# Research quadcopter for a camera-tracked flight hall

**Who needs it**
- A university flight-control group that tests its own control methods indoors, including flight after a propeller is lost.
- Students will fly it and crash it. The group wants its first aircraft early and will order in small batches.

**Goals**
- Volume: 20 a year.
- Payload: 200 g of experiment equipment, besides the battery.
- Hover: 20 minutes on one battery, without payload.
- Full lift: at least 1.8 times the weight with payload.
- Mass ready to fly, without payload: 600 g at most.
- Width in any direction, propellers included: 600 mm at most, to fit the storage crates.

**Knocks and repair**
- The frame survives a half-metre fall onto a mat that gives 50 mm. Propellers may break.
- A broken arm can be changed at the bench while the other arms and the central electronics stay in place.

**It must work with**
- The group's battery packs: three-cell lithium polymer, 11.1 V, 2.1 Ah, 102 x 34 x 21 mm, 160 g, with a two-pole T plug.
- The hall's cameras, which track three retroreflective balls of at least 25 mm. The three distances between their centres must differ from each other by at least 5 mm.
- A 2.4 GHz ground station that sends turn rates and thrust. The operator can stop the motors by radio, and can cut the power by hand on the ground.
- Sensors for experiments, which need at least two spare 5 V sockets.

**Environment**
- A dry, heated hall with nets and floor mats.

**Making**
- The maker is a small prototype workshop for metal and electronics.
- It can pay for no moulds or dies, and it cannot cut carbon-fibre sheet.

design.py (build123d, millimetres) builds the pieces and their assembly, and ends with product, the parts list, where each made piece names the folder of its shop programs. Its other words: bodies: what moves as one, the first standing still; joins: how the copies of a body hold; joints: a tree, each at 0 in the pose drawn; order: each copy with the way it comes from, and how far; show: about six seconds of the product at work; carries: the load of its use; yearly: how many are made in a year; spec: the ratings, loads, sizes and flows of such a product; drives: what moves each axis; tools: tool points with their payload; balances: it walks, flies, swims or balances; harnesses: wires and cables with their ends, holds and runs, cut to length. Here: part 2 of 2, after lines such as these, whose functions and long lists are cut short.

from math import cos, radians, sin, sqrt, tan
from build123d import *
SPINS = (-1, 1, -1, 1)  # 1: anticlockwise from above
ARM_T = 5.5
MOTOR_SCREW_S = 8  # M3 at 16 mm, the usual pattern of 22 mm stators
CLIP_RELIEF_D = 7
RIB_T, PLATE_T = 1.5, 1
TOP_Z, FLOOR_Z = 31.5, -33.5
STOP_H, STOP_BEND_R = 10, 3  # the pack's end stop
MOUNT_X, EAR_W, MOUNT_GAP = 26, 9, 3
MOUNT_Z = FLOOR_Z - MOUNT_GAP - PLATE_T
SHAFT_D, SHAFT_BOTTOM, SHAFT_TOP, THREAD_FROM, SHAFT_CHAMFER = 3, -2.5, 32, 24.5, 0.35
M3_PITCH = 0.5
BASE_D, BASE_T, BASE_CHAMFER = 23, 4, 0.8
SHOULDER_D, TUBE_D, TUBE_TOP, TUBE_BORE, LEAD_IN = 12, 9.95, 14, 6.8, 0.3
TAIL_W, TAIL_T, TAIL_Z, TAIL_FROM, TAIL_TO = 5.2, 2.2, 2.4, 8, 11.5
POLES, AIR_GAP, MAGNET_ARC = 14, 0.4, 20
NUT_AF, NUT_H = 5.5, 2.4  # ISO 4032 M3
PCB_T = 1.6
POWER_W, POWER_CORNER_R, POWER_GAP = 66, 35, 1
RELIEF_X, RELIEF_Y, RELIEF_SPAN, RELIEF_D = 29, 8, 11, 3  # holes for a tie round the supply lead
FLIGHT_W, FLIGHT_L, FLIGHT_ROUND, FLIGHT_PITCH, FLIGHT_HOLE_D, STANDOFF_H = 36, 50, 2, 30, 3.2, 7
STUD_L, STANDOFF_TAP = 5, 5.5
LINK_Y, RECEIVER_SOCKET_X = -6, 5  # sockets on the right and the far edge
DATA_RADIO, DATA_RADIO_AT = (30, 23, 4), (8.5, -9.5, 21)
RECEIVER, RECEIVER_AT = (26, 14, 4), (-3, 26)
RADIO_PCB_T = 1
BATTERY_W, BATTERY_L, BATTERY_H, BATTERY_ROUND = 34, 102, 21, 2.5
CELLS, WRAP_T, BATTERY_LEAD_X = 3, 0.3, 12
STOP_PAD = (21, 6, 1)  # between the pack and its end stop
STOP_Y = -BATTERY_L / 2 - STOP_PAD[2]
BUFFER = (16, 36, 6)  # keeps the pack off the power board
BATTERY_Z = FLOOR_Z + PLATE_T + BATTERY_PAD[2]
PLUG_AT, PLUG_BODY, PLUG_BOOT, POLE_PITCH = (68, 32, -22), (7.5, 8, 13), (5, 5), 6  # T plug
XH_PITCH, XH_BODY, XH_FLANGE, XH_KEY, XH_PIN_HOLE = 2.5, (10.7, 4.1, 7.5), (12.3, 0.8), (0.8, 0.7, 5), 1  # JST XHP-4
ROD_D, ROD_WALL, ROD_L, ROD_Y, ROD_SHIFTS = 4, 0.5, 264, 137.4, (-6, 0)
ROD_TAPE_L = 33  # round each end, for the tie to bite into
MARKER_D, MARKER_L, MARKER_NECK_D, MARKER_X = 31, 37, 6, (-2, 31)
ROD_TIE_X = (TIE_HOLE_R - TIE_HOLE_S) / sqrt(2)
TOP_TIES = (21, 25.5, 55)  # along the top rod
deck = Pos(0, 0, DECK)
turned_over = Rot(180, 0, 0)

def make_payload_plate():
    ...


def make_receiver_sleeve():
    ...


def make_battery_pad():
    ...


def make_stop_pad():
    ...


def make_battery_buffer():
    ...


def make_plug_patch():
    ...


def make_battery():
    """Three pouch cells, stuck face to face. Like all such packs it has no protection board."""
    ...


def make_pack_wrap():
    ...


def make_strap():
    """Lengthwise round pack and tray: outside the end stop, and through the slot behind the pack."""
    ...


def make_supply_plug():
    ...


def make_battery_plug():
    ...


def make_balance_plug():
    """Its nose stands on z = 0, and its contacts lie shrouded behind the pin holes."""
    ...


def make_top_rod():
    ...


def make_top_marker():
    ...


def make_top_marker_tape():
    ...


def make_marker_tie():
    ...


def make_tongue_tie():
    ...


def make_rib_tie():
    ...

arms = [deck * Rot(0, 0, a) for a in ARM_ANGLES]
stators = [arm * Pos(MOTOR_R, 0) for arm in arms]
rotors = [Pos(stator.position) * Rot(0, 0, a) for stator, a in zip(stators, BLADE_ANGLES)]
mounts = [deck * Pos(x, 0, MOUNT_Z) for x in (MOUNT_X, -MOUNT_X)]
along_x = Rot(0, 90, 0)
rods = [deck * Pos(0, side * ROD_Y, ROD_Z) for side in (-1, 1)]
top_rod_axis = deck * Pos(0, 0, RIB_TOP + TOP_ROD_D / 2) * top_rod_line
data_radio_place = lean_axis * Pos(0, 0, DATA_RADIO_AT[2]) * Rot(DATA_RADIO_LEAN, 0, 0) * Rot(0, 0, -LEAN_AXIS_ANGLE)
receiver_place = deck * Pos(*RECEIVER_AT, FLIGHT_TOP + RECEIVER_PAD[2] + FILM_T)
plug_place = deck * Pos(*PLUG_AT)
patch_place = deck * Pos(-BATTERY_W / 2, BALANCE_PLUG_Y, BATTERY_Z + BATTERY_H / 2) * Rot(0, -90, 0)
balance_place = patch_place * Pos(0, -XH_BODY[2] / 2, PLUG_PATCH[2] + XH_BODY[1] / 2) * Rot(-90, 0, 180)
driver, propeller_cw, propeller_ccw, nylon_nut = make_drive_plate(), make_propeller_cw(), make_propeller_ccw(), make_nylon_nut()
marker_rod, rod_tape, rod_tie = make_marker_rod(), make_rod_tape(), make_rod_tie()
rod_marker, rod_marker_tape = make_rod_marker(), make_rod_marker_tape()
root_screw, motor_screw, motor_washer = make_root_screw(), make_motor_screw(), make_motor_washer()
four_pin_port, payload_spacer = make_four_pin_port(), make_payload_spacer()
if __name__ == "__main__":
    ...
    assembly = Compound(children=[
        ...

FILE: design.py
        receiver_place * make_receiver_sleeve(),  # Receiver sleeve-1
        deck * Pos(0, 0, FLOOR_Z + PLATE_T) * make_battery_pad(),  # Battery pad-1
        deck * Pos(0, STOP_Y, FLOOR_Z + STOP_H - STOP_PAD[1] / 2) * Rot(-90, 0, 0) * make_stop_pad(),  # Stop pad-1
        deck * Pos(0, 0, BATTERY_Z) * make_battery(),  # Battery-1
        deck * Pos(0, 0, BATTERY_Z) * make_pack_wrap(),  # Pack wrap-1
        patch_place * make_plug_patch(),  # Plug patch-1
        balance_place * make_balance_plug(),  # Balance plug-1
        deck * Pos(0, 0, -POWER_GAP - PCB_T - BUFFER[2]) * make_battery_buffer(),  # Battery buffer-1
        deck * make_strap(),  # Battery strap-1
        deck * Pos(0, 0, MOUNT_Z) * make_payload_plate(),  # Payload plate-1
        *[p * Pos(0, 0, PLATE_T) * payload_spacer for p in mounts],  # Payload spacer
        *[p * turned_over * root_screw for p in mounts],  # Payload screw
        *[p * Pos(0, 0, 2 * PLATE_T + MOUNT_GAP) * nylon_nut for p in mounts],  # Payload nut
        plug_place * make_supply_plug(),  # Supply plug-1
        plug_place * Rot(0, 0, 180) * make_battery_plug(),  # Battery plug-1
        *[p * Pos(shift - ROD_L / 2, 0) * along_x * marker_rod for p, shift in zip(rods, ROD_SHIFTS)],  # Marker rod
        *[p * Pos(shift + x, 0) * along_x * rod_tape for p, shift in zip(rods, ROD_SHIFTS) for x in (ROD_L / 2 - ROD_TAPE_L, -ROD_L / 2)],  # Rod tape
        *[p * Pos(x, 0) * along_x * rod_marker for p, x in zip(rods, MARKER_X)],  # Rod marker
        *[p * Pos(x, 0) * along_x * rod_marker_tape for p, x in zip(rods, MARKER_X)],  # Rod marker tape
        *[p * Pos(x, 0) * turned_over * rod_tie for p in rods for x in (ROD_TIE_X, -ROD_TIE_X)],  # Rod tie
        top_rod_axis * along_x * make_top_rod(),  # Top rod-1
        top_rod_axis * along_x * make_top_marker(),  # Top marker-1
        top_rod_axis * along_x * make_top_marker_tape(),  # Top marker tape-1
        top_rod_axis * Pos(TOP_TIES[0], 0) * make_marker_tie(),  # Marker tie-1
        top_rod_axis * Pos(TOP_TIES[1], 0) * make_tongue_tie(),  # Tongue tie-1
        top_rod_axis * Pos(TOP_TIES[2], 0) * make_rib_tie(),  # Rib tie-1
    ])


# The product
UP, DOWN = [0, 0, 1], [0, 0, -1]
NUMBERS = (1, 2, 3, 4)
RINGS = ("Flux ring-1", "Black flux ring-1", "Flux ring-2", "Flux ring-3")
SHAFT_NUTS = ("Shaft nut-1", "Black shaft nut-1", "Shaft nut-2", "Shaft nut-3")
PROPELLERS = ("Propeller CW-1", "Propeller CCW-1", "Propeller CW-2", "Propeller CCW-2")
PORTS = ("Four-pin port-1", "Six-pin port-1", "Four-pin port-2")
MOTOR_SCREW, STACK_SCREW = "Motor screw, thread lock", "Stack screw, thread lock"
TOP_RPM, TOP_THRUST, MOTOR_AMPS, PACK_VOLTS = 7400, 3.8, 7, 11.1


def copies(name, count, group=1):
    """The copies of a piece that belong to one of several like groups."""
    return [f"{name}-{count * (group - 1) + k + 1}" for k in range(count)]


def point(place, x=0, y=0, z=0):
    return [round(v, 2) for v in (place * Pos(x, y, z)).position]


def way(place, x=0, y=0, z=0):
    return [round(v, 4) for v in (place * Pos(x, y, z)).position - place.position]


def put(what, source=None, travel=20):
    step = {"put": [what] if isinstance(what, str) else list(what)}
    return step | ({"in_place": source} if isinstance(source, str) else {"from": source, "travel": travel} if source else {})


def made(folder, material, finish, **more):
    return {"folder": folder, "material": material, "finish": finish, **more}


def bought(name, material, finish, grams, **more):
    return {"bought": name, "material": material, "finish": finish, "grams": grams, **more}


def m3(male, z0, z1, y=0):
    return {"male": male, "d": 3, "pitch": M3_PITCH, "from": [0, y, z0], "to": [0, y, z1]}


def motor_fixed(n):
    return [f"Motor base-{n}", f"Stator-{n}", f"Winding-{n}", *copies("Bearing outer ring", 2, n)]


def motor_turning(n):
    return [f"Motor shaft-{n}", f"Rotor bell-{n}", RINGS[n - 1], *copies("Magnet", POLES, n), *copies("Bearing inner ring", 2, n),
            *copies("Shim washer", 2, n), f"E-clip-{n}"]


def rotor_copies(n):
    return [*motor_turning(n), f"Drive plate-{n}", PROPELLERS[n - 1], SHAFT_NUTS[n - 1]]


def arm_joins(n):
    """Arm and rib are one bonded spare. Its screws out and its two plate joints warmed, it pulls off the cage."""
    rib, block, core, skins = f"Cage rib-{n}", f"Root block-{n}", f"Arm core-{n}", copies("Arm skin", 2, n)
    return [
        *[[skin, each, "glue"] for skin in skins for each in (core, block)],
        *[[sleeve, core, "glue"] for sleeve in copies("Crush sleeve", 2, n)],
        [core, block, "glue"],
        *[[rib, each, "glue"] for each in (block, *skins, "Top plate-1", "Floor plate-1")],
        [f"Controller sleeve-{n}", f"Motor controller-{n}", "clamp"],  # shrunk on by heat
        [f"Controller tape-{n}", f"Controller sleeve-{n}", "glue"],
        [f"Controller tape-{n}", skins[0], "glue"]]


def rod_joins(n, ends):
    """ends: the two arms that the rod is tied under."""
    rod = f"Marker rod-{n}"
    return [
        [f"Rod marker-{n}", rod, "glue"], [f"Rod marker tape-{n}", f"Rod marker-{n}", "glue"],
        *[join for tape, tie, arm in zip(copies("Rod tape", 2, n), copies("Rod tie", 2, n), ends)
          for join in ([tape, rod, "glue"], [tie, tape, "tie"], [tie, f"Arm skin-{2 * arm}", "tie"])]]


def motor_steps(n):
    return [put(motor_fixed(n) + motor_turning(n), UP), put(copies("Motor washer", 2, n), DOWN), put(copies(MOTOR_SCREW, 2, n), DOWN)]


def arm_steps(n):
    lower, upper = copies("Arm skin", 2, n)
    return [
        {"group": f"arm {n}", "steps": [
            put(lower), put(f"Root block-{n}", UP), put(f"Arm core-{n}", UP), put(copies("Crush sleeve", 2, n), UP), put(upper, UP),
            put(f"Cage rib-{n}", way(arms[n - 1], -1), 35)]},
        put(f"@arm {n}", way(arms[n - 1], 1), 60), put(copies("Root screw", 2, n), UP), put(copies("Root nut", 2, n), DOWN)]


def rod_steps(n):
    return [
        {"group": f"rod {n}", "steps": [
            put(f"Marker rod-{n}"), put(f"Rod marker-{n}", [1, 0, 0], 160), put(f"Rod marker tape-{n}", "wound"), put(copies("Rod tape", 2, n), "wound")]},
        put(f"@rod {n}", DOWN), put(copies("Rod tie", 2, n), "tied")]


def controller_steps(n):
    return [
        {"group": f"controller {n}", "steps": [
            put(f"Motor controller-{n}"), put(f"Controller sleeve-{n}", way(arms[n - 1], 1), 65), put(f"Controller tape-{n}", UP)]},
        put(f"@controller {n}", DOWN)]


# Supply rails
#   VBAT    battery, 11.1 V: 5 A in hover, 11 A flown hard, 28 A for seconds; battery lead, T plug, supply lead (AWG14 silicone, 29 A)
#           and on to each controller by its arm lead (AWG20 silicone, 12 A) and phases (AWG22 silicone, 9 A).
#           No fuse lies in the flight power: each controller reads its shunt, holds 7 A at most, and shuts off a blocked rotor.
#   VLOGIC  VBAT behind a 0.75 A fuse on the power board; logic link to the adapter
#   +5V     adapter's converter, 0.4 A; bus strip to the flight board, and the three spare ports
#   +3V3    adapter's regulator, 0.25 A, for both radios; the flight board and each controller make their own
# The radios' plugs (JST SH 4 and GH 3) mate with none of the 5 V ports (GH 4 and 6), nor with the logic link (GH 5).
# Motor n is driven by motor controller n through phases n, and is commanded over I2C through the logic link and arm lead n.
# Each controller gets its address and direction of turn with its program, at its test pads.
# The flight board is programmed through its USB and debug sockets, which face the cage's open left side.
# It reads the pack's voltage, so that the aircraft is landed at 10 V; nothing cuts the pack off.
# The gyroscopes sit on the flight board. The stop button is on the ground and acts by radio; the T plug is the hard disconnect.
SUPPLY_SIDES, PHASE_SIDES = (-1, 1, -1, 1), (-1, 1, -1, -1)  # the side of each arm that its wires keep to


def socket(board, ref, out=None):
    return {"board": board, "ref": ref} | ({"out": out} if out else {})


def leads(unit, place, at, out, row, pitch):
    return {"on": unit, "by": "lead", "at": point(place, *at), "out": way(place, *out), "row": way(place, *row), "pitch": pitch}


def plug_end(plug, side):
    return {"on": plug, "by": "solder", "at": point(plug_place, y=side * (PLUG_BODY[1] + PLUG_BOOT[1])),
            "out": [0, side, 0], "row": DOWN, "pitch": POLE_PITCH}


def wired(wires, a="a", b="b"):
    """wires are (net, pin at both ends, size, colour and insulation, amps)."""
    return [[net, f"{a}.{pin}", f"{b}.{pin}", size, amps] for net, pin, size, amps in wires]


def harness(name, after, start, end, length, route, wires, dressed=False):
    return {"name": name, "after": after, "ends": {"a": start, "b": end}, "runs": [{"via": ["a", length, *route, "b"], "dressed": dressed}], "wires": wired(wires)}


def arm_harnesses(n):
    """The arm lead is soldered to the power board while that lies open, and to the controller's bare end under the arm."""
    place, controller, fitted = arms[n - 1], f"Motor controller-{n}", {"after": f"@controller {n}"}

    def route(sides, *points):
        return [point(place, r, s * sides[n - 1], z) for r, s, z in points]

    outward = [0, 1 if way(place, 1)[1] > 0 else -1, 0]
    supply_way, signal_way, wrap = route(SUPPLY_SIDES, (42, 15, -9), (38, 22, -7), (54, 4, -13))
    return [
        {"name": f"Arm lead {n}", "after": "Stack nut-1",
         "ends": {"supply": socket("Power board-1", f"J{10 + n}", outward), "bus": socket("Power board-1", f"J{20 + n}"),
                  "pads": socket(controller, "J1", way(place, -1)) | fitted, "signal": socket(controller, "J2") | fitted},
         "holds": {"wrap": {"by": "tape", "on": f"Cage rib-{n}", "at": wrap, "along": way(place, 1)} | fitted},
         "runs": [["supply", 38, supply_way, "wrap", 18, "pads"], ["bus", 41, signal_way, "wrap", 14, "signal"]],
         "wires": wired([("VBAT", 1, "AWG20 red silicone", MOTOR_AMPS), ("GND", 2, "AWG20 black silicone", MOTOR_AMPS)], "supply", "pads")
         + wired([("SCL", 1, "AWG28 blue PTFE", 0.01), ("SDA", 2, "AWG28 black PTFE", 0.01)], "bus", "signal")},
        harness(f"Phases {n}", f"@controller {n}", socket(controller, "J3", way(place, 1)),
                leads(f"Winding-{n}", stators[n - 1], (-TAIL_TO, 0, TAIL_Z), (-1, 0, 0), (0, 1, 0), 1.7), 55,
                route(PHASE_SIDES, (141, 6, -12), (143, 13, -4), (146, 7, 4)),
                [(f"PHASE_{p}", k, "AWG22 black silicone", 0.82 * MOTOR_AMPS) for k, p in enumerate("UVW", 1)])]


# Signal wires are thin-walled, 0.78 across: the contacts of JST SH take 0.4 to 0.8, those of JST GH 0.76 to 1.
PACK_WIRES = [("VBAT", 1, "AWG14 red silicone", 4 * MOTOR_AMPS), ("GND", 2, "AWG14 black silicone", 4 * MOTOR_AMPS)]
CELL_TAPS = [("GND", "black"), ("CELL1", "blue"), ("CELL2", "yellow"), ("VBAT", "red")]  # in the order of a balance charger's JST XH socket
CENTRE_HARNESSES = [
    harness("Supply lead", "Supply plug-1", socket("Power board-1", "J1", [1, 0, 0]), plug_end("Supply plug-1", -1), 13, ["relief", 54, point(deck, 54, 4, -13)], PACK_WIRES)
    | {"holds": {"relief": {"tie": "Power board-1", "at": point(deck, RELIEF_X, RELIEF_Y, -POWER_GAP - PCB_T - 2), "along": [1, 0, 0]}}},
    harness("Battery lead", "Battery plug-1", leads("Battery-1", deck, (BATTERY_LEAD_X, BATTERY_L / 2 - WRAP_T, BATTERY_Z + BATTERY_H / 2), (0, 1, 0), DOWN, POLE_PITCH),
            plug_end("Battery plug-1", 1), 85, [point(deck, 30, 70, -21), point(deck, 56, 65, -22)], PACK_WIRES),
    harness("Balance lead", "@pack",
            leads("Battery-1", deck, (-BATTERY_LEAD_X, BATTERY_L / 2 - WRAP_T, BATTERY_Z + BATTERY_H / 2), (0, 1, 0), DOWN, XH_PITCH),
            {"on": "Plug patch-1", "drawn": "Balance plug-1", "by": "JST XH 4", "at": point(balance_place, z=XH_BODY[2]), "out": [0, 1, 0], "row": DOWN},
            38, [point(deck, -18, 61, -21)], [(net, pin, f"AWG24 {colour} silicone", 0.3) for pin, (net, colour) in enumerate(CELL_TAPS, 1)]),
    harness("Logic link", "Stack nut-1", socket("Power board-1", "J2"), socket("Adapter board-1", "J5"), 35, [point(deck, 45, LINK_Y, 1)],
            [("VLOGIC", 1, "AWG28 yellow PTFE", 0.3), ("SCL", 2, "AWG28 white PTFE", 0.01), ("SDA", 3, "AWG28 green PTFE", 0.01), ("GND", 5, "AWG28 black PTFE", 0.3)]),
    harness("Data radio lead", "@data radio", socket("Adapter board-1", "J4"),
            leads("Data radio-1", data_radio_place, (DATA_RADIO[0] / 2, 7, RADIO_PCB_T / 2), (1, 0, 0), (0, 1, 0), 1.25), 55,
            [point(deck, *p) for p in ((34, 6, 6), (40, 5, -1), (46, 3, 0), (45, 2, 5), (36, 0, 14), (30, -2, 22))],
            [("+3V3", 1, "AWG28 red PTFE", 0.2), ("DATA_TX", 2, "AWG28 yellow PTFE", 0.01), ("DATA_RX", 3, "AWG28 green PTFE", 0.01),
             ("GND", 4, "AWG28 white PTFE", 0.2)], dressed=True),
    harness("Receiver lead", "@receiver", socket("Adapter board-1", "J6"),
            leads("Receiver-1", receiver_place, (RECEIVER[0] / 2, 3, RADIO_PCB_T / 2), (1, 0, 0), (0, 1, 0), 1.25), 42,
            [point(deck, 8, 36, 8), point(deck, 19, 35, 14)],
            [("+3V3", 1, "AWG28 orange PTFE", 0.04), ("RC_RX", 2, "AWG28 grey PTFE", 0.01), ("GND", 3, "AWG28 black PTFE", 0.04)])]

MOTOR = "sensorless brushless outrunner motor 2206 with leads and M3 shaft, balanced, 1000 rpm/V, 11.1 V 80 W"
ALLOY, SKIN_ALLOY = "aluminium 6061-T6", "aluminium 7075-T6"
TIE = bought("cable tie 2.5 x 100", "PA6", "black plastic", 0.2, flexible=True)

product = {
    "name": "Research quadcopter drone with motion-capture markers",
    "yearly": 20,
    "pieces": {
        "Centre plate": made("centre_plate", ALLOY, "#161414 anodised"),
        "Top plate": made("top_plate", ALLOY, "#161414 anodised"),
        "Floor plate": made("floor_plate", ALLOY, "#161414 anodised"),
        "Payload plate": made("payload_plate", ALLOY, "#161414 anodised"),
        "Cage rib": made("rib", ALLOY, "aluminium"),
        "Arm skin": made("arm_skin", SKIN_ALLOY, "#1b1b1b anodised"),
        "Arm core": made("arm_core", "cedar", "#1b1b1b paint"),
        "Root block": made("root_block", "phenolic laminate", "#1b1b1b plastic"),
        "Crush sleeve": made("crush_sleeve", ALLOY, "aluminium"),
        "Drive plate": made("drive_plate", "PA12", "white plastic"),
        "Motor controller": made("motor_controller", "FR4", "black plastic"),
        "Power board": made("power_board", "FR4", "#9a8350 plastic"),
        "Adapter board": made("adapter_board", "FR4", "black plastic"),
        "Flight board": made("flight_board", "FR4", "black plastic"),
        "Controller tape": made("controller_tape", "foam", "black plastic"),  # adhesive on both sides
        "Radio wedge": made("radio_wedge", "foam", "dark grey plastic"),
        "Receiver pad": made("receiver_pad", "foam", "dark grey plastic"),
        "Battery pad": made("battery_pad", "foam", "dark grey plastic"),
        "Stop pad": made("stop_pad", "foam", "dark grey plastic"),
        "Battery buffer": made("battery_buffer", "foam", "dark grey plastic"),
        "Rod marker": made("rod_marker", "foam", "white plastic"),
        "Top marker": made("top_marker", "foam", "white plastic"),
        "Motor base": bought(MOTOR, ALLOY, "#161414 anodised", 4.3, threads=[m3(False, 0, BASE_T, y) for y in (MOTOR_SCREW_S, -MOTOR_SCREW_S)]),
        "Stator": bought(MOTOR, "electrical steel M270-35A", "#3f7a4a paint", 8.2),
        "Winding": bought(MOTOR, "copper", "copper", 5),
        "Motor shaft": bought(MOTOR, "stainless steel 420", "steel", 1.9, threads=[m3(True, SHAFT_TOP, THREAD_FROM)]),
        "Rotor bell": bought(MOTOR, ALLOY, "#161414 anodised", 3.4),
        "Flux ring": bought(MOTOR, "mild steel S235", "#1f1c96 paint", 5.6),
        "Black flux ring": bought(MOTOR, "mild steel S235", "black paint", 5.6),
        "Magnet": bought(MOTOR, "steel", "nickel", 0.3),
        "Bearing outer ring": bought(MOTOR, "bearing steel 100Cr6", "steel", 0.6),
        "Bearing inner ring": bought(MOTOR, "bearing steel 100Cr6", "steel", 0.2),
        "Shim washer": bought(MOTOR, "brass C260", "brass", 0.04),
        "E-clip": bought(MOTOR, "spring steel", "blackened steel", 0.1),
        "Propeller CW": bought("moulded propeller 8 x 4.5, clockwise, 3 mm bore, balanced", "PA6", "black plastic", 6.5),
        "Propeller CCW": bought("moulded propeller 8 x 4.5, anticlockwise, 3 mm bore, balanced", "PA6", "black plastic", 6.5),
        "Marker rod": bought("pultruded carbon fibre tube 4 x 3, 264 long", "carbon fibre", "#2b2627 plastic", 2.3),
        "Top rod": bought("pultruded carbon fibre tube 6 x 4, 88 long", "carbon fibre", "#2b2627 plastic", 2.1),
        "Rod tape": bought("clear vinyl adhesive tape 33 wide", "PVC", "clear", 0.1, flexible=True),
        "Rod marker tape": bought("retroreflective adhesive tape 3M 7610, 50 x 100", "PET", "white plastic", 0.7, flexible=True),
        "Top marker tape": bought("retroreflective adhesive tape 3M 7610, 50 x 95", "PET", "white plastic", 0.6, flexible=True),
        MOTOR_SCREW: {"bought": "ISO7380 M3x10", "finish": "blackened steel"},
        "Motor washer": {"bought": "ISO7089 M3", "finish": "blackened steel"},
        STACK_SCREW: {"bought": "ISO7045 M2x12"},
        "Stack washer": {"bought": "ISO7089 M2"},
        "Stack nut": {"bought": "ISO4032 M2"},
        "Root screw": bought("nylon cheese head screw DIN 84 M3x10", "PA6", "white plastic", 0.13, threads=[m3(True, 0, -10)]),
        "Board screw": bought("nylon cheese head screw DIN 84 M3x6", "PA6", "white plastic", 0.1, threads=[m3(True, 0, -6)]),
        "Root nut": bought("nylon nut DIN 934 M3", "PA6", "white plastic", 0.05, threads=[m3(False, 0, NUT_H)]),
        "Payload screw": bought("nylon cheese head screw DIN 84 M3x10", "PA6", "white plastic", 0.13, threads=[m3(True, 0, -10)]),
        "Payload nut": bought("nylon nut DIN 934 M3", "PA6", "white plastic", 0.05, threads=[m3(False, 0, NUT_H)]),
        "Payload spacer": bought("nylon spacer 3.2 x 6 x 3", "PA6", "white plastic", 0.07),
        "Shaft nut": bought("nylon nut DIN 934 M3, with thread lock", "PA6", "white plastic", 0.05, threads=[m3(False, 0, NUT_H)]),
        "Black shaft nut": bought("black nylon nut DIN 934 M3, with thread lock", "PA6", "black plastic", 0.05, threads=[m3(False, 0, NUT_H)]),
        "Standoff": bought("male-female standoff M3 x 7 + 5", ALLOY, "#161414 anodised", 0.5,
                           threads=[m3(True, 0, -STUD_L), m3(False, STANDOFF_H, STANDOFF_H - STANDOFF_TAP)]),
        "Standoff nut": bought("nylon nut DIN 934 M3", "PA6", "black plastic", 0.05, threads=[m3(False, 0, NUT_H)]),
        "Upper spacer": bought("nylon spacer 2.2 x 4.5 x 3", "PA6", "black plastic", 0.04),
        "Lower spacer": bought("nylon spacer 2.2 x 4.5 x 1", "PA6", "black plastic", 0.02),
        "Bus socket": bought("socket strip 2x10, 2 mm pitch", "PBT-GF30", "black plastic", 0.7),
        "Bus header": bought("pin header 2x10, 2 mm pitch", "brass C260", "black plastic", 0.6),  # brass pins in a plastic bar
        "Four-pin port": bought("socket JST GH SM04B-GHS-TB", "PA6-GF30", "white plastic", 0.15),
        "Six-pin port": bought("socket JST GH SM06B-GHS-TB", "PA6-GF30", "white plastic", 0.2),
        "Data radio": bought("2.4 GHz two-way radio module with leads, 3.3 V 0.2 A", "FR4", "#aeb4cc plastic", 5),
        "Receiver": bought("2.4 GHz command receiver module with leads, 3.3 V 0.04 A", "FR4", "#c4bcc0 plastic", 3),
        "Controller sleeve": bought("clear heat-shrink sleeve 12 x 46", "PET", "clear", 0.4, flexible=True),
        "Data radio sleeve": bought("clear heat-shrink sleeve 19 x 30", "PET", "clear", 0.4, flexible=True),
        "Receiver sleeve": bought("clear heat-shrink sleeve 12 x 26", "PET", "clear", 0.3, flexible=True),
        "Front tape": bought("vinyl adhesive tape 36 wide", "PVC", "#f2d21a plastic", 0.2, flexible=True),
        "Battery": bought("lithium polymer battery 3S 11.1 V 2.1 Ah 25C with leads", "lithium polymer", "aluminium", 156),
        "Pack wrap": bought("black heat-shrink wrap 55 x 125", "PVC", "#141416 plastic", 4, flexible=True),
        "Battery strap": bought("hook-and-loop strap 20 x 280", "fabric", "black fabric", 3, flexible=True),
        "Supply plug": bought("T plug, male, 50 A", "PA6", "#9c1c1c plastic", 2),
        "Battery plug": bought("T plug, female, 50 A", "PA6", "#9c1c1c plastic", 2.5),
        "Balance plug": bought("plug housing JST XHP-4", "PA6", "white plastic", 0.3),
        "Plug patch": bought("self-adhesive hook-and-loop pair 10 x 7", "fabric", "black fabric", 0.1),
        "Rod tie": TIE, "Marker tie": TIE, "Tongue tie": TIE, "Rib tie": TIE, "Radio tie": TIE,
    },
    "bodies": {"frame": ["Centre plate-1"], **{f"rotor {n}": rotor_copies(n) for n in NUMBERS}},
    "joins": [
        *[join for n in NUMBERS for join in arm_joins(n)],
        ["Front tape-1", "Arm skin-2", "glue"],
        ["Bus socket-1", "Adapter board-1", "solder"], ["Bus header-1", "Flight board-1", "solder"],
        *[[each, "Adapter board-1", "solder"] for each in PORTS],
        ["Radio wedge-1", "Flight board-1", "glue"], ["Data radio sleeve-1", "Radio wedge-1", "glue"], ["Radio tie-1", "Data radio sleeve-1", "tie"],
        ["Receiver pad-1", "Flight board-1", "glue"], ["Receiver sleeve-1", "Receiver pad-1", "glue"],
        ["Data radio sleeve-1", "Data radio-1", "clamp"], ["Receiver sleeve-1", "Receiver-1", "clamp"],  # shrunk on by heat
        ["Battery pad-1", "Floor plate-1", "glue"], ["Stop pad-1", "Floor plate-1", "glue"], ["Battery buffer-1", "Power board-1", "glue"],
        ["Plug patch-1", "Pack wrap-1", "glue"], ["Plug patch-1", "Balance plug-1", "glue"],  # hook and loop part for charging
        ["Battery strap-1", "Pack wrap-1", "tie"], ["Battery strap-1", "Floor plate-1", "tie"],  # closed by hook and loop
        ["Supply plug-1", "Battery plug-1", "press"],  # spring contacts that a hand parts
        *rod_joins(1, (1, 4)), *rod_joins(2, (2, 3)),
        ["Top marker-1", "Top rod-1", "glue"], ["Top marker tape-1", "Top marker-1", "glue"],
        *[[tie, held, "tie"] for tie, seat in (("Marker tie-1", "Top plate-1"), ("Tongue tie-1", "Top plate-1"), ("Rib tie-1", "Cage rib-1")) for held in ("Top rod-1", seat)],
    ],
    "joints": [{"name": f"rotor {n}", "type": "hinge", "on": "frame", "moves": f"rotor {n}", "at": point(rotors[n - 1], z=TUBE_TOP / 2), "axis": UP} for n in NUMBERS],
    "drives": [{"joint": f"rotor {n}", "by": [f"Stator-{n}", RINGS[n - 1]], "rated": 0.05, "peak": 0.064, "speed": TOP_RPM * 6} for n in NUMBERS],
    "tools": [{"on": "Payload plate-1", "at": point(deck, z=MOUNT_Z), "payload_kg": 0.2}],
    "balances": True,
    "harnesses": [*CENTRE_HARNESSES, *[each for n in NUMBERS for each in arm_harnesses(n)]],
    "order": [
        {"group": "adapter", "steps": [
            put("Adapter board-1"), put(["Bus socket-1", *PORTS], UP), put(copies("Standoff", 4), UP), put(copies("Standoff nut", 4), DOWN)]},
        {"group": "flight board", "steps": [put("Flight board-1"), put("Bus header-1", DOWN)]},
        {"group": "data radio", "steps": [put("Data radio-1"), put("Data radio sleeve-1", [-1, 0, 0], 35), put("Radio tie-1", "tied")]},
        {"group": "receiver", "steps": [put("Receiver-1"), put("Receiver sleeve-1", [-1, 0, 0], 35)]},
        {"group": "floor", "steps": [put("Floor plate-1"), put("Battery pad-1", UP), put("Stop pad-1", [0, 1, 0])]},
        put("Centre plate-1"), put(copies("Upper spacer", 4), UP), put("@adapter", UP), put(copies("Stack washer", 4), UP), put(copies(STACK_SCREW, 4), UP),
        put(copies("Lower spacer", 4), DOWN), put("Power board-1", DOWN), put(copies("Stack nut", 4), DOWN), put("Supply plug-1", [1, 0, 0]),
        put("Battery buffer-1", DOWN),
        put("@flight board", UP), put(copies("Board screw", 4), UP),
        put(["Radio wedge-1", "Receiver pad-1"], UP), put("@data radio", UP), put("@receiver", UP),
        *arm_steps(1), put("Top plate-1", way(arms[0], -1)), put("@floor", way(arms[0], -1)),
        *[step for n in (3, 2, 4) for step in arm_steps(n)],
        put("Front tape-1", UP),
        *[step for n in NUMBERS for step in motor_steps(n)],
        *[step for n in NUMBERS for step in controller_steps(n)],
        *rod_steps(1), *rod_steps(2),
        {"group": "top rod", "steps": [put("Top rod-1"), put("Top marker-1", way(top_rod_axis, -1), 25), put("Top marker tape-1", "wound")]},
        put("@top rod", UP), put(["Marker tie-1", "Tongue tie-1", "Rib tie-1"], "tied"),
        {"group": "pack", "steps": [  # sold shrink-wrapped, with its leads and plugs on
            put("Battery-1"), put("Pack wrap-1", "wound"), put("Plug patch-1", [-1, 0, 0]), put("Balance plug-1", [-1, 0, 0])]},
        put("@pack", [0, 1, 0], 110), put("Battery strap-1", "wound"),
        {"group": "payload", "steps": [
            put("Payload plate-1"), put(copies("Payload screw", 2), DOWN), put(copies("Payload spacer", 2), UP)]},
        put("Payload nut-1", [1, 0, 0], 40), put("Payload nut-2", [-1, 0, 0], 40), put("@payload", DOWN),
        put(copies("Drive plate", 4), UP), put(PROPELLERS, UP), put(SHAFT_NUTS, UP),
        put("Battery plug-1", [0, 1, 0]),
    ],
    "show": [
        {"move": {f"rotor {n}": turns * 360 * SPINS[n - 1] for n in NUMBERS}, "seconds": seconds, "steady": True} for turns, seconds in ((1, 1.5), (4, 1.5), (14, 3))],
    "carries": [{"on": ["Floor plate-1"], "newtons": 2}],
    "spec": {"grams": 500, "volts": PACK_VOLTS, "watts": 55, "run_hours": 0.33, "rpm": TOP_RPM,
             "loads": [{"on": "Motor base-1", "newtons": TOP_THRUST, "way": UP},
                       # Half a metre's fall onto a mat that gives 50 mm makes 110 N, on two arms; one arm alone swings away at 40 N.
                       {"on": "Arm skin-3", "at": point(stators[1], x=CLIP_RELIEF_D, z=-ARM_T), "newtons": 55, "way": UP},
                       # The pack against its stop at 10 g
                       {"on": "Floor plate-1", "at": point(deck, 0, STOP_Y, FLOOR_Z + STOP_H - STOP_PAD[1] / 2), "newtons": 16, "way": [0, -1, 0]}]},
}
